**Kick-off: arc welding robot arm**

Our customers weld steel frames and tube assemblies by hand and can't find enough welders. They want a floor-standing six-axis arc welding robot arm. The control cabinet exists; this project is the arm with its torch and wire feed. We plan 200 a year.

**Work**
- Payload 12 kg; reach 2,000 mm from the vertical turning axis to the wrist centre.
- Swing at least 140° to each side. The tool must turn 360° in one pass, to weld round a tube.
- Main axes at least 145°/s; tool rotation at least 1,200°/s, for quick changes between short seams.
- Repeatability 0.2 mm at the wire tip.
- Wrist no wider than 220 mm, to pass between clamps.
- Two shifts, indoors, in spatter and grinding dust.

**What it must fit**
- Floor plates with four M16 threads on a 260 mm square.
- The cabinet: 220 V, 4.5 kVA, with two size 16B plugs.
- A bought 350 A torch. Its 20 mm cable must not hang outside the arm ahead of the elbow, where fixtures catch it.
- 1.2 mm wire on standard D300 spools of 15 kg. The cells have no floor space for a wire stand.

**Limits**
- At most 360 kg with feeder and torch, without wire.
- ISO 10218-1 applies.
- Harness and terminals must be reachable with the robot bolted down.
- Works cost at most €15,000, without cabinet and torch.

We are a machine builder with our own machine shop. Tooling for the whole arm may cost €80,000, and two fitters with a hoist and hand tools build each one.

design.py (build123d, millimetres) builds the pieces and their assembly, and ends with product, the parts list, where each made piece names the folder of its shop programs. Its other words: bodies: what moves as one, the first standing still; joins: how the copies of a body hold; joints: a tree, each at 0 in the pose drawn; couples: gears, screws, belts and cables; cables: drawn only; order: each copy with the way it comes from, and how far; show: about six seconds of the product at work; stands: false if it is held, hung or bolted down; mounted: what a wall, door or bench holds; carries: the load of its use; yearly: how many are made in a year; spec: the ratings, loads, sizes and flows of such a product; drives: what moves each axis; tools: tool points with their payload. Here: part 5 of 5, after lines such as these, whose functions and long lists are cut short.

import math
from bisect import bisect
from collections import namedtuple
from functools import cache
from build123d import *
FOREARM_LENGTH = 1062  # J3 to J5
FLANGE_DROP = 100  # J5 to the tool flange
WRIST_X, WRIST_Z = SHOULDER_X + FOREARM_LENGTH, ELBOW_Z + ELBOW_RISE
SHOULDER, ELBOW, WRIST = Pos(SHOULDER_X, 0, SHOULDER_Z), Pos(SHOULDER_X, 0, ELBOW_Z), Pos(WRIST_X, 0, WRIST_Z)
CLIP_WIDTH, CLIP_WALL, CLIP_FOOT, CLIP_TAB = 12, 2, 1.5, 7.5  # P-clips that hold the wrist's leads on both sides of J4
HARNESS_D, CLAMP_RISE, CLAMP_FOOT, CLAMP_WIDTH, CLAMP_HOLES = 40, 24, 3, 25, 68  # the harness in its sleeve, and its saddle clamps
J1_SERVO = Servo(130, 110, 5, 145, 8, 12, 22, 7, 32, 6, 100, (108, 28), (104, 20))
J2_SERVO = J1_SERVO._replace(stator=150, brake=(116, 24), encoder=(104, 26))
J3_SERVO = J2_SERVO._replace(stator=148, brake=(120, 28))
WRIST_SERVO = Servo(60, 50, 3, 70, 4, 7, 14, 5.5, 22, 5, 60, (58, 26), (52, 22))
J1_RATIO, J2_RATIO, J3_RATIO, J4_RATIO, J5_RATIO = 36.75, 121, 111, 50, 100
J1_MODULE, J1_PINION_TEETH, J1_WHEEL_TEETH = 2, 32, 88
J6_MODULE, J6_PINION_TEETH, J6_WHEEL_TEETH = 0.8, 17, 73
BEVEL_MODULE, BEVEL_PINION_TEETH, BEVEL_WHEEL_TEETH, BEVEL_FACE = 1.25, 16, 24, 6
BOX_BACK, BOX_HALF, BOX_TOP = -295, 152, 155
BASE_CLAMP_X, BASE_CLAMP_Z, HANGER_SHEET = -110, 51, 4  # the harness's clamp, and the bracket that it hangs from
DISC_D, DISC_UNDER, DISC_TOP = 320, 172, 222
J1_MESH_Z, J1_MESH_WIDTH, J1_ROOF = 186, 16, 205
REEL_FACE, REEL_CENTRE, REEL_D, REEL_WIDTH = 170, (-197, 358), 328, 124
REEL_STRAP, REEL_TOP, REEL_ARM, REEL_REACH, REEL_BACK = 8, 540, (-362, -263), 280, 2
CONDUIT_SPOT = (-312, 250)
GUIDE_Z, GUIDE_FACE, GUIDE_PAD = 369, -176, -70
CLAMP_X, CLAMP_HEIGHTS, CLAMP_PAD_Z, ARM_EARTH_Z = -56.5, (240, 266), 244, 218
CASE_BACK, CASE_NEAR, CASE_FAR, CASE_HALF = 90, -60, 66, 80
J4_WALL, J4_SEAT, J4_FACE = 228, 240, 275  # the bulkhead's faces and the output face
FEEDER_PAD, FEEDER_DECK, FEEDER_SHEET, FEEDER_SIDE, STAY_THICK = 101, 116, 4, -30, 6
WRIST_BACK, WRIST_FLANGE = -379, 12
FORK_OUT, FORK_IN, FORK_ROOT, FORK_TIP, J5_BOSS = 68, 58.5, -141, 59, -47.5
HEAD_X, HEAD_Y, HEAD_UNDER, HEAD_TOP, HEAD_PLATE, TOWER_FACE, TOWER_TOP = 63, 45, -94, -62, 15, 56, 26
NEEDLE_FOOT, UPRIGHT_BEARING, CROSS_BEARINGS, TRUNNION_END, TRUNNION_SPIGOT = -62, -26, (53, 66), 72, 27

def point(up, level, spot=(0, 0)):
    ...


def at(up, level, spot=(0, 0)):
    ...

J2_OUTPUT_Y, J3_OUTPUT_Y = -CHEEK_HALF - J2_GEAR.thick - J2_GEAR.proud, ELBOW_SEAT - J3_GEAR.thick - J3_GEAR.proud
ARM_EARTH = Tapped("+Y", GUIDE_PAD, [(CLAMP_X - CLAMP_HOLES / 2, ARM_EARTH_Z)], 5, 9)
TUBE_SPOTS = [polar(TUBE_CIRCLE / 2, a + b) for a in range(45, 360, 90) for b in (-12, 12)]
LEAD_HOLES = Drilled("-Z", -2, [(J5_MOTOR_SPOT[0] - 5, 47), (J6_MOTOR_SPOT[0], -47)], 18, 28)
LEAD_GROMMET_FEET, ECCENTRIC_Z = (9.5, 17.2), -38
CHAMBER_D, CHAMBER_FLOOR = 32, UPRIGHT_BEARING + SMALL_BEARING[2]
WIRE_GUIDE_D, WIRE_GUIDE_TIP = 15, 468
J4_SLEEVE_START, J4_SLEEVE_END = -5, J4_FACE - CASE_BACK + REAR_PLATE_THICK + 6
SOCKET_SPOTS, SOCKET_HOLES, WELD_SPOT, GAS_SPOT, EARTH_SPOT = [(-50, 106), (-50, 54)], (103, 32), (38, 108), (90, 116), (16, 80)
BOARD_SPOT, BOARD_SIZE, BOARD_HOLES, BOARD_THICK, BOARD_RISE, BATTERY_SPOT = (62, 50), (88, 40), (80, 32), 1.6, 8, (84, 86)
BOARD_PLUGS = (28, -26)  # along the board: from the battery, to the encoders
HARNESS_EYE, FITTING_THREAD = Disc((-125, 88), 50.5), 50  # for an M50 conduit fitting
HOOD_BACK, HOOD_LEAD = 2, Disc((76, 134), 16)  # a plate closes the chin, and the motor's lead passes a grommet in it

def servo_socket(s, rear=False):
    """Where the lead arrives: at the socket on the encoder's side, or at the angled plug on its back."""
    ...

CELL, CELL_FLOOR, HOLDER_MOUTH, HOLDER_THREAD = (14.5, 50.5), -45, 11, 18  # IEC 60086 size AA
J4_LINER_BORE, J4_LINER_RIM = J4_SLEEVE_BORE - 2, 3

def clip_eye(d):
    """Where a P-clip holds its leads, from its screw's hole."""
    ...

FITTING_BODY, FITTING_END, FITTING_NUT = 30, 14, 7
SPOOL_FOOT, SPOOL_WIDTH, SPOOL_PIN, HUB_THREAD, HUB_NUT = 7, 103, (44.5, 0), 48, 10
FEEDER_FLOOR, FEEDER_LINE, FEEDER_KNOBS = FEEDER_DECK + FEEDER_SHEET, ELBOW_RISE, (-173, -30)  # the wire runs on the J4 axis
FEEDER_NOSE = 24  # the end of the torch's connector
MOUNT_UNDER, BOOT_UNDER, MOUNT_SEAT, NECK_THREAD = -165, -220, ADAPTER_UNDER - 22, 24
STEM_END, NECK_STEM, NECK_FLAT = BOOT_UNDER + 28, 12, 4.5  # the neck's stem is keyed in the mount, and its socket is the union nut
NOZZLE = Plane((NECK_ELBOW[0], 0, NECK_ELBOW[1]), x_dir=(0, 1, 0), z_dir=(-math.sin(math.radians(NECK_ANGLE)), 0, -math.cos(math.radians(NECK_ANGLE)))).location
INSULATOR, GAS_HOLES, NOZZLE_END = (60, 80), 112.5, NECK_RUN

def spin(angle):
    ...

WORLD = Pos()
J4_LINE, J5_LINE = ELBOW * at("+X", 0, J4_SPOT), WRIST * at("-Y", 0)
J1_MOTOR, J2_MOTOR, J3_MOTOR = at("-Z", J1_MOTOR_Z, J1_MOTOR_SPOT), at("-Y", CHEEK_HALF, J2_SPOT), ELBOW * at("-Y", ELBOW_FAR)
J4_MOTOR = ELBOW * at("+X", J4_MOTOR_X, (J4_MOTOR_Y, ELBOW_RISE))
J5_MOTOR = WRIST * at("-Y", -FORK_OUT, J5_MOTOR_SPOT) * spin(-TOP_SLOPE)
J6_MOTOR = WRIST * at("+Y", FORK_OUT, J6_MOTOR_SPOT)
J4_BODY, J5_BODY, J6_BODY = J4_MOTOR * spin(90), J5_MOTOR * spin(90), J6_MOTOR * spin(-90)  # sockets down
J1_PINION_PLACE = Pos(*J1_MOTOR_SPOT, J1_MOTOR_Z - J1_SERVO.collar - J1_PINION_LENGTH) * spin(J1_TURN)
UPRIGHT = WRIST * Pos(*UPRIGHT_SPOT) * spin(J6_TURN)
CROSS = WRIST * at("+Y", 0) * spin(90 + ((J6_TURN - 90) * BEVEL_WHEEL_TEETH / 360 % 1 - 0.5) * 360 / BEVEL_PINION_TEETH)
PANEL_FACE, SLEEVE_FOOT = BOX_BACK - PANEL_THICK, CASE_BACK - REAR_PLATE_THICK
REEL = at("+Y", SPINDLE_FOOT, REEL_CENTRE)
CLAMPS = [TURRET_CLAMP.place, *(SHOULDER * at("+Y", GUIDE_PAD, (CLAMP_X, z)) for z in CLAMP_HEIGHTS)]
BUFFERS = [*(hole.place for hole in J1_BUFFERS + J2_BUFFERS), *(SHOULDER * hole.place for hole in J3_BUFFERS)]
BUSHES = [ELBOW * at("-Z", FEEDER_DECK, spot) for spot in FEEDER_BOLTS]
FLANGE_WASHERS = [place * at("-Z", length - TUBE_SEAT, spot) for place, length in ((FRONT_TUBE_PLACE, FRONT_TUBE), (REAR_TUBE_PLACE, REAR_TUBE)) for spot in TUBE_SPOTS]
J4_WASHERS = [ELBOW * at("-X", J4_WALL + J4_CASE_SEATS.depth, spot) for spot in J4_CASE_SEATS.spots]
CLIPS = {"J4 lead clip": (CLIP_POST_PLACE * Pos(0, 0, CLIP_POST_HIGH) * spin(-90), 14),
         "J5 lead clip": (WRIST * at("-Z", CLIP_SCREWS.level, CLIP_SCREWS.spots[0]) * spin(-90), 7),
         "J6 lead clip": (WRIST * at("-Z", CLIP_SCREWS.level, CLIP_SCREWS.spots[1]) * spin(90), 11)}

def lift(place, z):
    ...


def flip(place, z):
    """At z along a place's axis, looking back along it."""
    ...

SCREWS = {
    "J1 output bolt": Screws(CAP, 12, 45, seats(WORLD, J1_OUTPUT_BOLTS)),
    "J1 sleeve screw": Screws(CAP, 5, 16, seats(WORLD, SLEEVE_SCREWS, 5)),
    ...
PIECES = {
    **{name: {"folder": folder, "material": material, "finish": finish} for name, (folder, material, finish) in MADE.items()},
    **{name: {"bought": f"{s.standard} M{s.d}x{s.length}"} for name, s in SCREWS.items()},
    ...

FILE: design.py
COUNTS = {"Hub O-ring": 2, "Input seal washer": 2, "Harness socket": 2, "Standoff": 4, "Guide insert": 2, "Pressure stem": 2, "Pressure knob": 2, "Head dowel": 2, "Forearm dowel": 2, "Torch dowel": 2,
          "Earth washer": 2, "Wrist gasket": 2, "Wrist lead grommet": 2, "Feeder bush": len(BUSHES), "Feeder washer": len(BUSHES), "Flange washer": len(FLANGE_WASHERS),
          "J4 case washer": len(J4_WASHERS), "J4 cable bush": 2, **{f"Cross bearing {side} ring": len(CROSS_BEARINGS) for side in ("inner", "outer")}, **{name: len(s.places) for name, s in SCREWS.items()}}


def copies(names):
    """Every copy of the pieces that `names` lists; a name with a number is that one copy."""
    return [copy for name in names.split(", ") for copy in ([name] if name[-1].isdigit() else [f"{name}-{k + 1}" for k in range(COUNTS.get(name, 1))])]


def casing(axis):
    return f"{axis} motor stator, {axis} motor brake, {axis} motor encoder, {axis} motor screw"


BODIES = {
    "base": "Base",
    "turret": f"Turret, Stop buffer-3, Stop buffer-4, Harness clamp-1, Turret clamp screw, J1 reducer case, J1 O-ring, J1 case bolt, J1 lip seal, J1 motor O-ring, {casing('J1')}, J2 reducer case, J2 O-ring, J2 case bolt, J2 lip seal, {casing('J2')}, Turret grease plug, Side guard, "
              "Side guard screw, Rear guard, Rear guard screw, Reel bracket, Reel bracket bolt, Reel plate, Reel spindle, Spindle screw, Reel brake, Reel cover, Reel cover screw, Wire guide, Conduit coupling",
    "spool": "Reel hub, Wire spool, Reel nut",
    "lower arm": "Lower arm, J2 reducer output, J2 output bolt, Shoulder cap, J3 reducer output, J3 output bolt, Elbow cap, Cable guide, Guide insert, Cable guide screw, "
                 "Shoulder cap O-ring, Elbow cap O-ring, Hub O-ring, Hub grease plug, Harness clamp-2, Harness clamp-3, Arm clamp screw, Earth washer-2, Arm earth screw, Stop buffer-5, Stop buffer-6",
    "elbow": f"Elbow housing, J3 reducer case, J3 O-ring, J3 case bolt, J3 lip seal, {casing('J3')}, J3 stop bolt, Elbow grease plug, J4 circular spline, J4 case screw, J4 motor plate, J4 plate screw, "
             f"{casing('J4')}, J4 belt, J4 motor cover, J4 cover screw, Elbow rear plate, Rear plate screw, J4 cable sleeve, J4 sleeve screw, Feeder spacer, Feeder bracket, Feeder bracket bolt, "
             "J4 dowel, J4 case washer, J4 cable bush, Clip post, J4 lead clip, J4 clip screw, J4 cover plate, J4 lead grommet, Harness fitting, Harness fitting nut, Feeder insulator, Feeder bush, Feeder washer, "
             "Feeder stay, Stay screw, Skirt screw, Wire feeder, Pressure stem, Pressure knob, Feeder screw",
    "forearm": "Rear forearm tube, J4 flexspline, J4 output bolt, Front forearm tube, Forearm dowel, Forearm bolt, Wrist housing, Wrist bolt, J5 circular spline, J5 case screw, Wrist motor plate-1, Wrist motor plate-2, "
               f"J5 plate screw, J6 plate screw, {casing('J5')}, {casing('J6')}, J5 belt, J6 belt, J5 belt cover, J5 cover screw, J6 belt cover, J6 cover screw, Support bearing outer ring, Support bearing screw, "
               "Flange washer, Wrist gasket, Wrist lead grommet, J5 lead clip, J6 lead clip, Wrist clip screw",
    "head": "Wrist head, Head plate, J5 flexspline, J5 output screw, Head dowel, Head bolt, Trunnion, Trunnion screw, Support bearing inner ring, Cross bearing outer ring, Upright bearing outer ring, Needle bearing cup, "
            "Head end cover, J6 lip seal, J6 bearing outer ring, J6 retainer, Retainer screw, J6 eccentric sleeve, Eccentric shim, Eccentric screw, Spur grease plug, Bevel grease plug",
    "flange": "Tool flange, J6 bearing inner ring, J6 clamp ring, J6 ring gear, Ring gear screw, J6 cable bush, Torch adapter, Adapter screw, Torch mount, Torch mount screw, Torch boot, Neck socket, Torch neck, "
              "Nozzle insulator, Gas nozzle, Contact tip, Torch dowel",
    "J1 input": "J1 reducer input, J1 centre gear, J1 gear screw",
    "J1 rotor": "J1 motor rotor, J1 pinion, J1 pinion washer, J1 pinion screw",
    "J2 rotor": "J2 motor rotor, J2 reducer input, Input seal washer-1, J2 input screw",
    "J3 rotor": "J3 motor rotor, J3 reducer input, Input seal washer-2, J3 input screw",
    "J4 input": "J4 wave generator, J4 pulley, J4 pulley screw",
    "J4 rotor": "J4 motor rotor, J4 motor pulley, Motor shaft washer-1, J4 motor shaft screw",
    "J5 input": "J5 wave generator, Pulley spacer-1, J5 input key, J5 pulley, Pulley washer-1, J5 pulley screw",
    "J5 rotor": "J5 motor rotor, Wrist motor pulley-1, Motor shaft washer-2, J5 motor shaft screw",
    "J6 upright": "J6 pinion shaft, Upright bearing inner ring, Needle bearing cage, Bevel wheel, Hub washer, Bevel wheel screw",
    "J6 cross": "Cross shaft, Cross bearing inner ring, Bevel pinion, Bevel pinion shim, Pulley spacer-2, Cross shaft key, J6 pulley, Pulley washer-2, J6 pulley screw",

    "J6 rotor": "J6 motor rotor, Wrist motor pulley-2, Motor shaft washer-3, J6 motor shaft screw",
}
PRESSED = [*((f"{name} cap O-ring-1", other) for name in ("Shoulder", "Elbow") for other in (f"{name} cap-1", "Lower arm-1")),
           ("Guide insert-1", "Cable guide-1"), ("Guide insert-2", "Cable guide-1"),  # melted in with a hot tip
           ("J4 lead grommet-1", "J4 cover plate-1"),  # its lips also catch behind the sheet
           *((grommet, "Wrist housing-1") for grommet in copies("Wrist lead grommet")), *((dowel, "Torch adapter-1") for dowel in copies("Torch dowel")),
           ("Bevel pinion-1", "Cross shaft-1"), ("Bevel wheel-1", "J6 pinion shaft-1"), ("J6 pulley-1", "Cross shaft-1"), ("Cross bearing inner ring-2", "Cross shaft-1"),
           ("J6 ring gear-1", "Tool flange-1"), ("J6 bearing inner ring-1", "Tool flange-1"), ("J4 dowel-1", "Elbow housing-1"), *((bush, "J4 cable sleeve-1") for bush in copies("J4 cable bush")),
           ("J1 cable bush-1", "J1 cable sleeve-1"), ("J1 lip seal-1", "Turret-1"),
           ("J2 lip seal-1", "Turret-1"), ("J3 lip seal-1", "Elbow housing-1"), ("J6 lip seal-1", "Wrist head-1"), ("Head end cover-1", "Wrist head-1"), ("Torch boot-1", "Torch mount-1"),
           ("Support bearing inner ring-1", "Trunnion-1"), ("J6 cable bush-1", "Tool flange-1"),
           *((f"Head dowel-{k}", "Wrist head-1") for k in (1, 2)), *((f"Forearm dowel-{k}", "Front forearm tube-1") for k in (1, 2)), *((race, "J6 eccentric sleeve-1") for race in copies("Upright bearing outer ring, Needle bearing cup")),
           *((f"Cross bearing outer ring-{k}", "Trunnion-1") for k in (1, 2))]


def heading(place):
    return [round(v, 6) for v in Plane(place).z_dir]


def hinge(name, fixed, moves, place, travel=None):
    return {"name": name, "type": "hinge", "on": fixed, "moves": moves, "at": list(place.position), "axis": heading(place), **({"range": travel} if travel else {})}


JOINTS = [
    hinge("J1", "base", "turret", Pos(0, 0, DISC_UNDER), [-160, 160]),
    hinge("J2", "turret", "lower arm", SHOULDER * at("+Y", J2_OUTPUT_Y), [-55, 170]),
    hinge("J3", "lower arm", "elbow", ELBOW * at("-Y", J3_OUTPUT_Y), [-75, 145]),
    hinge("J4", "elbow", "forearm", lift(J4_LINE, J4_FACE), [-190, 190]),
    hinge("J5", "forearm", "head", J5_LINE, [-40, 220]),  # 130 each way from straight
    hinge("J6", "head", "flange", flip(WRIST, -FLANGE_DROP), [-220, 220]),
    hinge("J1 input", "turret", "J1 input", Pos(0, 0, J1_MESH_Z)), hinge("J1 rotor", "turret", "J1 rotor", J1_PINION_PLACE),
    hinge("J2 rotor", "turret", "J2 rotor", flip(J2_MOTOR, 0)), hinge("J3 rotor", "elbow", "J3 rotor", J3_MOTOR),
    hinge("J4 input", "elbow", "J4 input", lift(J4_LINE, J4_SEAT)), hinge("J4 rotor", "elbow", "J4 rotor", J4_MOTOR),
    hinge("J5 input", "forearm", "J5 input", lift(J5_LINE, FORK_OUT)), hinge("J5 rotor", "forearm", "J5 rotor", J5_MOTOR),
    hinge("J6 upright", "head", "J6 upright", flip(UPRIGHT, CHAMBER_FLOOR)), hinge("J6 cross", "head", "J6 cross", lift(CROSS, TOWER_FACE)), hinge("J6 rotor", "forearm", "J6 rotor", J6_MOTOR),
    {**hinge("spool", "turret", "spool", lift(REEL, SPOOL_FOOT)), "holds_by": copies("Reel brake, Reel hub")},
]


def couple(follows, drive, between, **how):
    return {"follows": follows, "drive": drive, "between": copies(between), **how}


COUPLES = [
    couple("J1 input", "J1", "J1 reducer input, J1 reducer output", ratio=-J1_RATIO, unit=True),
    couple("J1 rotor", "J1 input", "J1 pinion, J1 centre gear", ratio=-J1_WHEEL_TEETH / J1_PINION_TEETH),
    couple("J2 rotor", "J2", "J2 reducer input, J2 reducer output", ratio=J2_RATIO, unit=True),
    couple("J3 rotor", "J3", "J3 reducer input, J3 reducer output", ratio=-J3_RATIO, unit=True),
    couple("J4 input", "J4", "J4 wave generator, J4 flexspline", ratio=-J4_RATIO, unit=True),
    couple("J4 rotor", "J4 input", "J4 motor pulley, J4 pulley", belt="J4 belt-1"),
    couple("J5 input", "J5", "J5 wave generator, J5 flexspline", ratio=-J5_RATIO, unit=True),
    couple("J5 rotor", "J5 input", "Wrist motor pulley-1, J5 pulley", belt="J5 belt-1"),
    couple("J6 upright", "J6", "J6 pinion shaft, J6 ring gear", ratio=-J6_WHEEL_TEETH / J6_PINION_TEETH),
    couple("J6 cross", "J6 upright", "Bevel pinion, Bevel wheel", ratio=-BEVEL_WHEEL_TEETH / BEVEL_PINION_TEETH),
    couple("J6 rotor", "J6 cross", "Wrist motor pulley-2, J6 pulley", belt="J6 belt-1"),  # the J6 motor also turns 2.1 times as far as J5 does
]


def drive(axis, rated, peak, speed, **more):
    return {"joint": axis, "by": copies(f"{axis} motor stator, {axis} motor rotor"), "rated": rated, "peak": peak, "speed": speed, "brake": True, **more}


# Motor torque x ratio x efficiency, held to what the reducer bears.
# Axis  Motor's torque  Ratio  Motor at full speed  Peak held to that of
# J1    6.4 N m         101    3,020 rpm            the motor
# J2    9.6 N m         121    3,610 rpm            the reducer
# J3    4.8 N m         111    3,000 rpm            the reducer
# J4    1.27 N m        81.5   4,280 rpm            the reducer
# J5    1.27 N m        100    4,600 rpm            the reducer
# J6    1.27 N m        13.5   3,060 rpm            the ring gear's pinion and the cross bearings
DRIVES = [drive("J1", 540, 1600, 179), drive("J2", 1000, 1960, 179), drive("J3", 410, 1020, 162), drive("J4", 76, 215, 315), drive("J5", 39, 73, 276), drive("J6", 15, 33, 1356, **{"with": "J5"})]

X, Y, Z = (Vector(*way) for way in ((1, 0, 0), (0, 1, 0), (0, 0, 1)))


def put(names, way=None, travel=0, **how):
    return {"put": [names] if names[0] == "@" else copies(names), **({"from": list(way), "travel": travel} if travel else {}), **how}


def slid(names, *moves):
    return put(names, path=[list(move) for move in moves])


def screwed(*names):
    return [put(name, heading(SCREWS[name].places[0]), SCREWS[name].length + REACH.get(name, 20)) for name in names]


def group(name, way, travel, *steps):
    return [{"group": name, "steps": list(steps)}, put("@" + name, way, travel)]


def servo(axis):
    return f"{axis} motor stator, {axis} motor rotor, {axis} motor brake, {axis} motor encoder"


def reducer(axis, way, *more):
    return group(f"{axis} reducer", way, 120, put(f"{axis} reducer case, {axis} reducer output, {axis} reducer input"), put(f"{axis} O-ring", -way, 100), *more)


def capped(hub):
    return group(f"{hub} cap", -Y, 40, put(f"{hub} cap"), put(f"{hub} cap O-ring", Y, 10))


def belted(k):
    return put(f"J{k} belt", in_place="wound")  # an endless belt, slipped over its pulleys while the motor is slid in


def belt_drive(k, way, plate, pulley):
    return [{"group": f"J{k} drive", "steps": [put(plate), put(servo(f"J{k}"), -way, 40), *screwed(f"J{k} motor screw"), put(pulley, way, 30), put(f"Motor shaft washer-{k - 3}", way, 10),
                                               *screwed(f"J{k} motor shaft screw")]}]


def flange_bolts(name, first):
    """Each pair of washers, then of bolts, is laid in beside the barrel and pushed to the flange."""
    return [slid(pair, X * -55, (place.position - Vector(place.position.X, 0, WRIST_Z)) * 1.5) for k, place in enumerate(SCREWS[name].places) if k % 2 == 0
            for pair in (f"Flange washer-{first + k}, Flange washer-{first + k + 1}", f"{name}-{k + 1}, {name}-{k + 2}")]


def buffers(*numbers):
    return [put(f"Stop buffer-{k}", heading(BUFFERS[k - 1]), 20) for k in numbers]


def keyed_pulley(k, place, key):
    way = Plane(place).z_dir
    return [put(f"Pulley spacer-{k - 4}", way, 30), put(key, Plane(place).x_dir, 90), put(f"J{k} pulley", way, 30), put(f"Pulley washer-{k - 4}", way, 10), *screwed(f"J{k} pulley screw")]


REACH = {"J1 output bolt": 90, "J1 sleeve screw": 90, "J3 case bolt": 60, "J2 input screw": 60, "J3 input screw": 90, "Clamp bracket screw": 140, "J4 case screw": 150, "J4 pulley screw": 130, "J5 output screw": 120, "J4 cover screw": 40}
# The harness is drawn in as the arm grows, and each clamp is closed over it.
ORDER = [
    put("Base"), *buffers(1, 2), put("J1 inlet O-ring, J1 seat O-ring", Z, 80), *screwed("J1 inlet plug"),
    *group("turret", Z, 150, put("Turret"), *buffers(3, 4), put("J1 lip seal", -Z, 60), *reducer("J1", -Z, put("J1 centre gear", Z, 30), *screwed("J1 gear screw")), *screwed("J1 case bolt")),
    *screwed("J1 output bolt"), *group("J1 sleeve", -Z, 240, put("J1 cable sleeve"), put("J1 sleeve O-ring", Z, 120)), *screwed("J1 sleeve screw"), put("J1 cable bush", Z, 30),
    *group("base clamp", -X, 200, put("Base clamp bracket"), put("Base clamp", -Z, 20), *screwed("Base clamp screw")), *screwed("Clamp bracket screw"),
    put("Harness clamp-1", heading(CLAMPS[0]), 60), *screwed("Turret clamp screw"), put("J1 motor O-ring", Z, 30),
    *group("J1 motor", Z, 120, put(servo("J1")), put("J1 pinion", -Z, 40), put("J1 pinion washer", -Z, 10), *screwed("J1 pinion screw")), *screwed("J1 motor screw"),
    put("J2 lip seal", -Y, 80), *reducer("J2", -Y), *screwed("J2 case bolt"), put(servo("J2"), Y, 60), put("Input seal washer-1", -Y, 60), *screwed("J2 motor screw", "J2 input screw", "Turret grease plug"),
    *group("lower arm", -Y, 150, put("Lower arm"), *buffers(5, 6), put("Hub O-ring", Y, 20), *group("cable guide", -Y, 30, put("Cable guide"), put("Guide insert", Y, 20)), *screwed("Cable guide screw")),
    *screwed("J2 output bolt", "Hub grease plug"), *capped("Shoulder"), put("Harness clamp-2, Harness clamp-3, Earth washer-2", Y, 60), *screwed("Arm clamp screw", "Arm earth screw"),
    *group("elbow", Y, 120, put("Elbow housing"), put("J3 lip seal", -Y, 80), *reducer("J3", -Y), *screwed("J3 case bolt"), put(servo("J3"), Y, 60), put("Input seal washer-2", -Y, 90),
           *screwed("J3 motor screw", "J3 input screw", "J3 stop bolt", "Elbow grease plug")),
    *screwed("J3 output bolt"), *capped("Elbow"), put("J4 dowel", X, 50),
    *group("forearm", X, 80, put("Wrist housing"), put("Wrist lead grommet", -Z, 40), put("J5 lead clip, J6 lead clip", -Z, 30), *screwed("Wrist clip screw"),
           put("J5 circular spline, J5 flexspline, J5 wave generator", -Y, 50), *screwed("J5 case screw"),
           slid("Head plate", Y * 10, X * 150), *screwed("J5 output screw"),
           *group("head", -Z, 120, put("Wrist head"), put("Head dowel", Z, 100), put("J6 lip seal", -Z, 50), put("Eccentric shim", Z, 100),
                  *group("upright shaft", Z, 130, put("J6 eccentric sleeve"), put("Needle bearing cage, Needle bearing cup", -Z, 30), put("Upright bearing inner ring, Upright bearing outer ring", Z, 30),
                         put("J6 pinion shaft", -Z, 70), put("Bevel wheel", Z, 30), put("Hub washer", Z, 10), *screwed("Bevel wheel screw")),
                  *group("tool flange", -Z, 60, put("Tool flange"), put("J6 bearing inner ring, J6 bearing outer ring", Z, 50), put("J6 clamp ring", Z, 40), put("J6 ring gear", Z, 40), *screwed("Ring gear screw"),
                         put("J6 cable bush", Z, 45)),
                  *screwed("Eccentric screw", "Spur grease plug", "Bevel grease plug")),
           *screwed("Head bolt"), put("J6 retainer", -Z, 30), *screwed("Retainer screw"),
           *group("trunnion", Y, 50, put("Trunnion"), put("Cross bearing inner ring-1, Cross bearing outer ring-1", -Y, 20), put("Cross shaft", Y, 50),
                  put("Cross bearing inner ring-2, Cross bearing outer ring-2", Y, 30), put("Bevel pinion shim", -Y, 20), put("Bevel pinion", -Y, 20)),
           *screwed("Trunnion screw"), put("Head end cover", Z, 60), put("Support bearing inner ring, Support bearing outer ring", Y, 40), *screwed("Support bearing screw"),
           *keyed_pulley(6, CROSS, "Cross shaft key"), *keyed_pulley(5, J5_LINE, "J5 input key"),
           *belt_drive(5, -Y, "Wrist motor plate-1", "Wrist motor pulley-1"), put("@J5 drive", -Y, 140), belted(5), *screwed("J5 plate screw"),
           *belt_drive(6, Y, "Wrist motor plate-2", "Wrist motor pulley-2"), put("@J6 drive", Y, 140), belted(6), *screwed("J6 plate screw"),
           *group("front tube", -X, 30, put("Front forearm tube"), put("Forearm dowel-1", -X, 20), put("Forearm dowel-2", X, 20)), *flange_bolts("Wrist bolt", 1),
           put("Rear forearm tube", -X, 30), *flange_bolts("Forearm bolt", len(TUBE_SPOTS) + 1), put("J4 circular spline, J4 flexspline, J4 wave generator", -X, 30), *screwed("J4 output bolt")),
    put("J4 case washer", -X, 150), *screwed("J4 case screw"), put("J4 pulley", -X, 150), *screwed("J4 pulley screw"), put("J4 cover plate", -Y, 90), put("J4 lead grommet", -Y, 20),
    *belt_drive(4, X, "J4 motor plate", "J4 motor pulley"), slid("@J4 drive", X * -25, Y * -90), belted(4), *screwed("J4 plate screw"),
    put("Elbow rear plate", -X, 30), *screwed("Rear plate screw"),
    *group("J4 sleeve", -X, 220, put("J4 cable sleeve"), put("J4 cable bush-1", -X, 110), put("J4 cable bush-2", X, 110)), *screwed("J4 sleeve screw"),
    put("Clip post", -X, 20), put("J4 lead clip", -X, 20), *screwed("J4 clip screw"),
    put("J4 motor cover", -Y, 90), *screwed("J4 cover screw"),
    put("Wrist gasket-1", -Y, 50), put("J5 belt cover", -Y, 50), *screwed("J5 cover screw"), put("Wrist gasket-2", Y, 50), put("J6 belt cover", Y, 50), *screwed("J6 cover screw"), put("Connector gasket", -X, 20),
    *group("connector plate", -X, 80, put("Connector plate"), put("Harness socket, Welding socket, Gas coupling, Battery holder", -X, 60), *screwed("Socket screw"), put("Earth washer-1, Standoff", X, 30),
           put("Battery board", X, 70), *screwed("Earth screw", "Board screw", "Battery screw")),
    *screwed("Connector plate screw"), put("Encoder battery", -X, 70), put("Battery cap", -X, 20), put("Side guard", -Y, 30), put("Rear guard", -X, 100), *screwed("Side guard screw", "Rear guard screw"),
    *group("reel", Y, 40, put("Reel bracket"), put("Conduit coupling", Z, 40), put("Wire guide", -Z, 30), slid("Reel plate", Y * 10, Z * -330), put("Reel spindle", Y, 40), *screwed("Spindle screw")),
    *screwed("Reel bracket bolt"), put("Reel brake, Reel hub", Y, 100), put("Wire spool", Y, 130), put("Reel nut", Y, 20), put("Reel cover", Y, 140), *screwed("Reel cover screw"),
    put("Feeder spacer", Z, 200), put("Feeder bracket", Z, 200), *screwed("Feeder bracket bolt"), put("Harness fitting", -Z, 30), put("Harness fitting nut", Z, 30),
    slid("Feeder stay", X * -160), *screwed("Stay screw", "Skirt screw"),
    put("Feeder insulator", Z, 200), put("Wire feeder, Pressure stem, Pressure knob", Z, 200), put("Feeder bush", -Z, 20), put("Feeder washer", -Z, 10), *screwed("Feeder screw"),
    *group("torch adapter", -Z, 20, put("Torch adapter"), put("Torch dowel-1", Z, 20), put("Torch dowel-2", -Z, 20)), *screwed("Adapter screw"),
    put("Torch mount", -Z, 20), *screwed("Torch mount screw"), put("Torch boot", -Z, 70), put("Neck socket, Torch neck, Nozzle insulator, Gas nozzle, Contact tip", -Z, 40),
]


# ---------------------------------------------------------------- harness
def via(body, frame, *points):
    """Points (x, y, z, then the way that the cable runs there) in a frame of that body."""
    return [[body, [round(v, 1) for v in (frame * Pos(*p[:3])).position], [round(v, 3) for v in p[3:]]] for p in points]


def arc(start, way, side, radius, turn):
    """Points on a bend that leaves `start` along `way` and turns toward `side`."""
    steps = math.ceil(turn / 31)
    angles = [math.radians(turn * k / steps) for k in range(steps + 1)]
    return [(*(start + (way * math.sin(t) + side * (1 - math.cos(t))) * radius), *(way * math.cos(t) + side * math.sin(t))) for t in angles]


def bends(radius, *corners):
    """The bends of a cable that runs straight from corner to corner."""
    spots = [Vector(corner) for corner in corners]
    ways = [(b - a).normalized() for a, b in zip(spots, spots[1:])]
    return [p for here, a, b in zip(spots[1:], ways, ways[1:])
            for p in arc(here - a * radius * math.tan(math.radians(a.get_angle(b) / 2)), a, (b - a * a.dot(b)).normalized(), radius, a.get_angle(b))]


def swerve(*spots):
    """S-bends of two equal arcs from each spot to the next, all of which are passed along x."""
    points = []
    for a, b in zip(map(Vector, spots), map(Vector, spots[1:])):
        step = b - a
        side = step - X * step.X
        half = arc(Vector(), X, side.normalized(), step.length ** 2 / (4 * side.length), 2 * step.get_angle(X))
        points += [(*(a + p[:3]), *p[3:]) for p in half] + [(*(b - p[:3]), *p[3:]) for p in half[-2:0:-1]]
    return points + [(*spots[-1], *X)]


def plug(body, place, s, rear=False):
    return [[body, [round(v, 1) for v in (place * Pos(servo_socket(s, rear))).position], [round(v, 3) for v in Plane(place).x_dir]]]


# Where each lead lies in the bundle.
LANES = {"J1": (1, 12), "J2": (1, -12), "J3": (5, 0), "J4": (13, -8), "J5": (-9, 12), "J6": (-9, -12), "weld": (-10, 0), "feeder": (14, 5), "gas": (11, 11), "switch": (10, -13), "earth": (14, -2)}
# Clamps hold the harness in the base, on the turret, on the lower arm and under the feeder's bracket. Between the first two it twists with J1, over 365.
# Its loop at J2 is 1,360 long: one wide turn over the turret's back, which opens into an arch over the cheek as the arm leans forward.
# Its loop at J3 is 790 long, and needs 700 at -75 degrees.
# Before the base's clamp each lead swings out to its crest: with these service loops the connector plate comes out by 85, which frees all its terminals and the clamp's bracket.
CRESTS = {"J1": (-196, 67, 36), "J2": (-203, 18, 33), "J3": (-200, 72, 80), "J4": (-210, 48, 31), "J5": (-246, -72, 49), "J6": (-233, -76, 59), "weld": (-220, -60, 39), "feeder": (-208, 58, 30),
          "gas": (-248, -18, 117), "switch": (-184, 35, 44), "earth": (-203, -72, 73)}
RISER_BEND, WELD_BEND, LEAD_BEND = 52, 50, 23
J2_LOOP = [("turret", WORLD, (-4, 218, 472, -0.47, 0.69, 0.55)), ("turret", WORLD, (-166, 290, 562, -0.96, -0.09, 0.26)), ("turret", WORLD, (-292, 226, 574, -0.67, -0.73, -0.11)),
           ("turret", WORLD, (-336, 94, 536, 0.11, -0.93, -0.36)), ("turret", WORLD, (-234, -34, 478, 0.91, -0.37, -0.2)), ("lower arm", SHOULDER, (-128, -30, 76, 0.73, 0.04, 0.68))]
J3_LOOP = [("lower arm", SHOULDER, (-100, 70, 365, -0.4, 0.85, 0.35)), ("lower arm", SHOULDER, (-200, 225, 560, -0.05, 0, 1))]


def along(loop, u, v):
    return [p for body, frame, (x, y, *rest) in loop for p in via(body, frame, (x + u, y + v, *rest))]


def clamped(body, place, u, v):
    way = Plane(place).y_dir * math.copysign(1, Plane(place).y_dir.Z)
    middle = lift(place, CLAMP_RISE).position + X * u + way.cross(X) * v
    return via(body, WORLD, *((*(middle + way * side * CLAMP_WIDTH / 2), *way) for side in (-1, 1)))


def on_arm(u, v):
    return clamped("lower arm", CLAMPS[1], u, v)[:1] + clamped("lower arm", CLAMPS[2], u, v)[1:]


def service_loop(start, lane):
    """From the back of a socket to the base's clamp. The welding cable leaves its lug sideways."""
    (u, v), crest = LANES[lane], CRESTS[lane]
    clamp = (BASE_CLAMP_X - CLAMP_WIDTH / 2, v, BASE_CLAMP_Z - u)
    if lane != "weld":
        return swerve(start, crest, clamp)
    corner = Vector(start[0], *crest[1:])
    return [(*start, *(corner - start).normalized()), *bends(WELD_BEND, start, corner, crest)[:-1], *swerve(crest, clamp)]


def riser(start, lane):
    """Through the base's clamp, up the J1 sleeve and through the turret's clamp."""
    u, v = LANES[lane]
    low = BASE_CLAMP_Z - 4 - u
    return (via("base", WORLD, *service_loop(start, lane), (BASE_CLAMP_X + CLAMP_WIDTH / 2, v, BASE_CLAMP_Z - u, *X), *arc(Vector(u - RISER_BEND, v, low), X, Z, RISER_BEND, 90), (u, v, DISC_TOP - 10, *Z))
            + clamped("turret", CLAMPS[0], u, v))


def loops(u, v):
    """From the turret's clamp round J2, up the lower arm's inner face, round J3 and through the fitting."""
    x, y = HARNESS_EYE.spot
    return along(J2_LOOP, u, v) + on_arm(u, v) + along(J3_LOOP, u, v) + via("elbow", ELBOW, *((x + u, y + v, FEEDER_DECK + z, 0, 0, 1) for z in (-FITTING_BODY, FITTING_END)))


def trunk(start, lane):
    return riser(start, lane) + loops(*LANES[lane])


# The torch cable runs on the J4 axis, and the three thin leads lie beside it. Clips hold them on both sides of J4, and they twist between the two, over 700, with slack in a bow.
WristLead = namedtuple("WristLead", "before liner bow clip after")  # (x, z) in the clip before J4; y in the liner; (y, z) in the bow; the clip after J4, and y in it
WRIST_LEADS = {"J5": WristLead((0, -3.5), 12.5, (8, 32), "J5 lead clip", 0), "J6": WristLead((0, 3.5), 0, (-12, 31), "J6 lead clip", -2), "switch": WristLead((-4.9, 1), -8, (-31, 12), "J6 lead clip", 3.5)}
LINER_ENDS = SLEEVE_FOOT + J4_SLEEVE_START - J4_LINER_RIM, SLEEVE_FOOT + J4_SLEEVE_END + J4_LINER_RIM


def eye(name, frame):
    place, d = CLIPS[name]
    u, v = clip_eye(d)
    return (frame.inverse() * place * Pos(u, 0, v)).position


def through_forearm(start, lane, grommet=None):
    """The whole way of a thin lead: to the clip after J4 and, for a motor's, on to its grommet."""
    lead, (u, v), (x, y) = WRIST_LEADS[lane], LANES[lane], HARNESS_EYE.spot
    before, after = eye("J4 lead clip", ELBOW) + point("+Y", 0, lead.before), eye(lead.clip, WRIST) + Y * lead.after
    corners = [(x + u, y + v, FEEDER_DECK), (x + u, y + v, before.Z), (before.X, y, before.Z), (before.X, lead.liner, before.Z), (LINER_ENDS[0], lead.liner, before.Z)]
    entry = after - X * CLIP_WIDTH / 2
    points = (trunk(start, lane) + via("elbow", ELBOW, *bends(LEAD_BEND, *corners), *((end, lead.liner, before.Z, *X) for end in LINER_ENDS))
              + via("forearm", WRIST, ((LINER_ENDS[1] - FOREARM_LENGTH + entry.X) / 2, *lead.bow, *X), (*entry, *X)))
    if grommet is None:
        return points + via("forearm", WRIST, (*(after + X * CLIP_WIDTH / 2), *X))
    spot, foot = LEAD_HOLES.spots[grommet], LEAD_GROMMET_FEET[grommet]
    return points + via("forearm", WRIST, *bends(LEAD_BEND, entry, after + X * (CLIP_WIDTH / 2 + 8), (*spot, foot - LEAD_BEND - 2), (*spot, foot)), (*spot, foot + 5, *Z))


def into_head(y, end):
    return (via("forearm", WRIST, (-250, y, 1, 1, 0, -0.05), (FORK_ROOT - 10, y, -15, 1, 0, 0), (-70, y, 6, 1, 0, 0.1))
            + via("head", WRIST, (0, y, HEAD_TOP, 0, 0, -1)) + via("flange", WRIST, (0, y, end, 0, 0, -1)))


def cable(d, points, finish="black rubber"):
    return {"d": d, "finish": finish, "through": points}


def pin(socket, y, z=0):
    return PANEL_FACE + 22, SOCKET_SPOTS[socket][0] + y, SOCKET_SPOTS[socket][1] + z


BATTERY_PLUG, ENCODER_PLUG = [(BOX_BACK + BOARD_RISE + BOARD_THICK + 7, BOARD_SPOT[0] + y, BOARD_SPOT[1]) for y in BOARD_PLUGS]
EARTH_POINT = (BOX_BACK + 6.5, *EARTH_SPOT)
CABLES = [
    cable(HARNESS_D, clamped("turret", CLAMPS[0], 0, 0) + loops(0, 0), "#4a4b4d plastic"),  # a sleeve of coated glass cloth keeps spatter and edges off the bundle
    cable(12, riser(pin(0, -14, 2), "J1") + via("turret", WORLD, (56, 84, 396, 0.7, 0.7, 0), (62, 124, 362, -0.6, 0.1, -0.8)) + plug("turret", J1_MOTOR * spin(180), J1_SERVO)),
    cable(12, riser(pin(0, -30, 4), "J2") + via("turret", WORLD, (40, 95, 430, 0.1, 1, 0.4), (46, 180, 456, 0.2, 1, 0.1)) + plug("turret", J2_MOTOR, J2_SERVO)),
    cable(12, trunk(pin(0, -2, 4), "J3") + via("elbow", ELBOW, (-114, 146, 178, 0, 1, 0), (-108, 204, 90, 0, 0.1, -1)) + plug("elbow", J3_MOTOR, J3_SERVO)),
    cable(7, trunk(pin(0, -7, -4), "J4") + via("elbow", ELBOW, (-60, 84, 166, 1, 0, -0.1), (62, 26, 136, 0.4, -1, 0), (HOOD_LEAD.spot[0], CASE_NEAR, HOOD_LEAD.spot[1], 0, -1, 0))
          + plug("elbow", J4_BODY, WRIST_SERVO)),
    cable(7, through_forearm(pin(0, 34, 4), "J5", 0) + plug("forearm", J5_BODY, WRIST_SERVO, True)),
    cable(7, through_forearm(pin(0, 34, 11), "J6", 1) + plug("forearm", J6_BODY, WRIST_SERVO, True)),
    cable(4, through_forearm(pin(1, -36, 3), "switch") + into_head(-12, MOUNT_SEAT)),
    cable(7, trunk(pin(1, -30, 4), "feeder") + via("elbow", ELBOW, (-176, 30, 184, 0, -1, 0))),
    cable(6, trunk((PANEL_FACE + 24, *GAS_SPOT), "gas") + via("elbow", ELBOW, (-150, 30, 196, 0, -1, 0)), "blue plastic"),
    cable(16, trunk((PANEL_FACE + 30, *WELD_SPOT), "weld") + via("elbow", ELBOW, (-120, 30, 184, 0, -1, 0))),
    cable(4, riser(EARTH_POINT, "earth") + along(J2_LOOP, *LANES["earth"]) + on_arm(*LANES["earth"])
          + via("lower arm", SHOULDER, (CLAMP_X - 22, -36, 304, -1, 0, 0), (ARM_EARTH.spots[0][0], GUIDE_PAD + 6.5, ARM_EARTH_Z, 0, -1, 0)), "green plastic"),
    cable(20, via("elbow", ELBOW, *((x, 0, FEEDER_LINE, *X) for x in (FEEDER_NOSE, *LINER_ENDS))) + via("forearm", WRIST, (WRIST_BACK, 0, 0, *X)) + into_head(1, STEM_END)),
    cable(1.2, via("turret", WORLD, (REEL_CENTRE[0] - 142, CONDUIT_SPOT[1], REEL_CENTRE[1] + 30, 0.25, 0, 1), (*CONDUIT_SPOT, WIRE_GUIDE_TIP + 12, 0, 0, 1), (*CONDUIT_SPOT, REEL_TOP - 24, 0, 0, 1)), "copper"),
    cable(1.2, [["flange", [round(v, 1) for v in lift(WRIST * NOZZLE, z).position], heading(NOZZLE)] for z in (NOZZLE_END - 15, NOZZLE_END + 14)], "copper"),  # the wire's stick-out
    # The wire's conduit shares the lower arm's clamps, with a loop of 950 before them and one of 1,100 after.
    cable(8, via("turret", WORLD, (*CONDUIT_SPOT, REEL_TOP + 13, 0, 0, 1), (-190, 290, 850, 0.9, 0.1, 0), (-55, 190, 690, 0.3, -0.5, -0.8)) + via("lower arm", SHOULDER, (-91, 37, 140, 0.35, -0.92, 0)) + on_arm(*LANES["J1"])
          + along(J3_LOOP[:1], *LANES["J1"]) + via("elbow", ELBOW, (-300, 270, -150, -0.4, 0, 1), (-385, 60, 130, 0.1, -0.7, 0.7), (-246, 0, FEEDER_LINE, 1, 0, 0)), "#d5d8dc plastic"),
    cable(4, via("base", WORLD, (*pin(0, 34, -12), 1, 0, 0), (-258, 0, 86, 0, 1, -0.3), (*EARTH_POINT, -1, 0, 0)), "green plastic"),
    *(cable(1.6, via("base", WORLD, (PANEL_FACE - CELL_FLOOR + 3, BATTERY_SPOT[0], BATTERY_SPOT[1] + 4 * side, 1, 0, 0), (-240 + 3 * side, 74, 66, 0, -0.3, -1), (*(Vector(BATTERY_PLUG) + Z * side), -1, 0, 0)), colour)
      for side, colour in ((1, "red plastic"), (-1, "black plastic"))),
    cable(4, via("base", WORLD, (*ENCODER_PLUG, 1, 0, 0), (-252, 8, 52, 0, -1, 0), (*pin(1, 26), -1, 0, 0))),
]

product = {
    "name": "Six-axis arc welding robot",
    "yearly": 200,
    "pieces": PIECES,
    "bodies": {body: copies(names) for body, names in BODIES.items()},
    "joins": [[a, b, "press"] for a, b in PRESSED],
    "joints": JOINTS,
    "couples": COUPLES,
    "drives": DRIVES,
    "tools": [{"on": "Tool flange-1", "at": [WRIST_X, 0, WRIST_Z - FLANGE_DROP], "payload_kg": 12}],
    # The cabinet (4.5 kVA, left out) holds six servo stages, the 24 V supply and the stop circuit; its two-channel stop button opens the
    # contactor of the stages and drops all brakes. Its cables end at the base's sockets.
    # Rail             Source                  Volts, amps              Reaches                                            Cable
    # J1, J2, J3       stages 1 to 3           220 V, 28 / 30 / 21 peak motor, through the upper socket                    12 mm: 4 x 2.5 mm2, brake pair, encoder pairs
    # J4, J5, J6       stages 4 to 6           220 V, 8 peak            motor, through the upper socket                    7 mm: 4 x 0.75 mm2, brake pair, encoder pairs
    # brakes           six relay outputs       24 V, 0.9 or 0.3 each    each motor's brake                                 the pair in that motor's cable
    # encoders         each stage's RS-485     5 V, 0.15 each           each motor's encoder, through the lower socket     the pairs in that motor's cable
    # encoder backup   battery, by its board   3.6 V, 0.0002            all six encoders, spliced at the lower socket      two leads to the board, 4 mm from it
    # torch switch     safety input            24 V, 0.01               collision switch in the torch mount, opens the stop circuit   4 mm, two cores
    # feeder           welding source          24 V, 4                  feed motor and gas valve, through the lower socket 7 mm, six cores
    # welding current  welding source          32 V, 350 at 60 % duty   feeder (insulated), then the torch; back through the work   16 mm, 70 mm2; 20 mm torch cable with gas and wire
    # earth            cabinet                                          earth screws of base and lower arm, each motor by its fourth core   4 mm
    # Power cores end in the upper socket, brake and signal cores in the lower; each motor's cable is drawn whole to the upper one
    "cables": CABLES,
    # No belt, motor, plug or board lies behind more than one cover. The J4 belt circles the J4 sleeve, so the wrist's four leads are unplugged and
    # drawn back to change it. The J1 reducer is unbolted from the base from below, with the base bolted to a stand and the turret held by the hoist. Off the base, the turret rests on its own stand, still on the hoist, before the reducer is unbolted from it.
    "order": ORDER,
    "show": [{"move": {"J1": -80, "J2": 15, "J3": -10, "J4": 45, "J5": 55, "J6": -70}, "seconds": 1.5},
             {"move": {"J2": 36, "J3": -6, "J4": 0, "J5": 42, "J6": -90}, "seconds": 1},
             {"move": {"J1": 80, "J6": 90}, "seconds": 3, "steady": True},
             {"move": {"J2": 5, "J3": 15, "J4": -60, "J5": 70}, "seconds": 0.8},
             {"move": {"J1": 0, "J2": 0, "J3": 0, "J4": 0, "J5": 0, "J6": 0}, "seconds": 1.2}],
    "spec": {"grams": 321000, "volts": 220, "watts": 4500,  # the arm's 313 kg, and 8 kg of feeder and torch
             "flows": [{"of": "argon", "bar": 0.1, "in": list((WRIST * Pos(0, 0, STEM_END - 4)).position), "out": list((WRIST * NOZZLE * Pos(3.9, 0, NOZZLE_END - 2)).position), "bore": 1}]},  # through the bought torch
    "carries": [{"on": ["Feeder bracket-1"], "newtons": 150}, {"on": ["Reel spindle-1"], "newtons": 200}],
    "stands": False,
    "mounted": ["Base-1"],
}
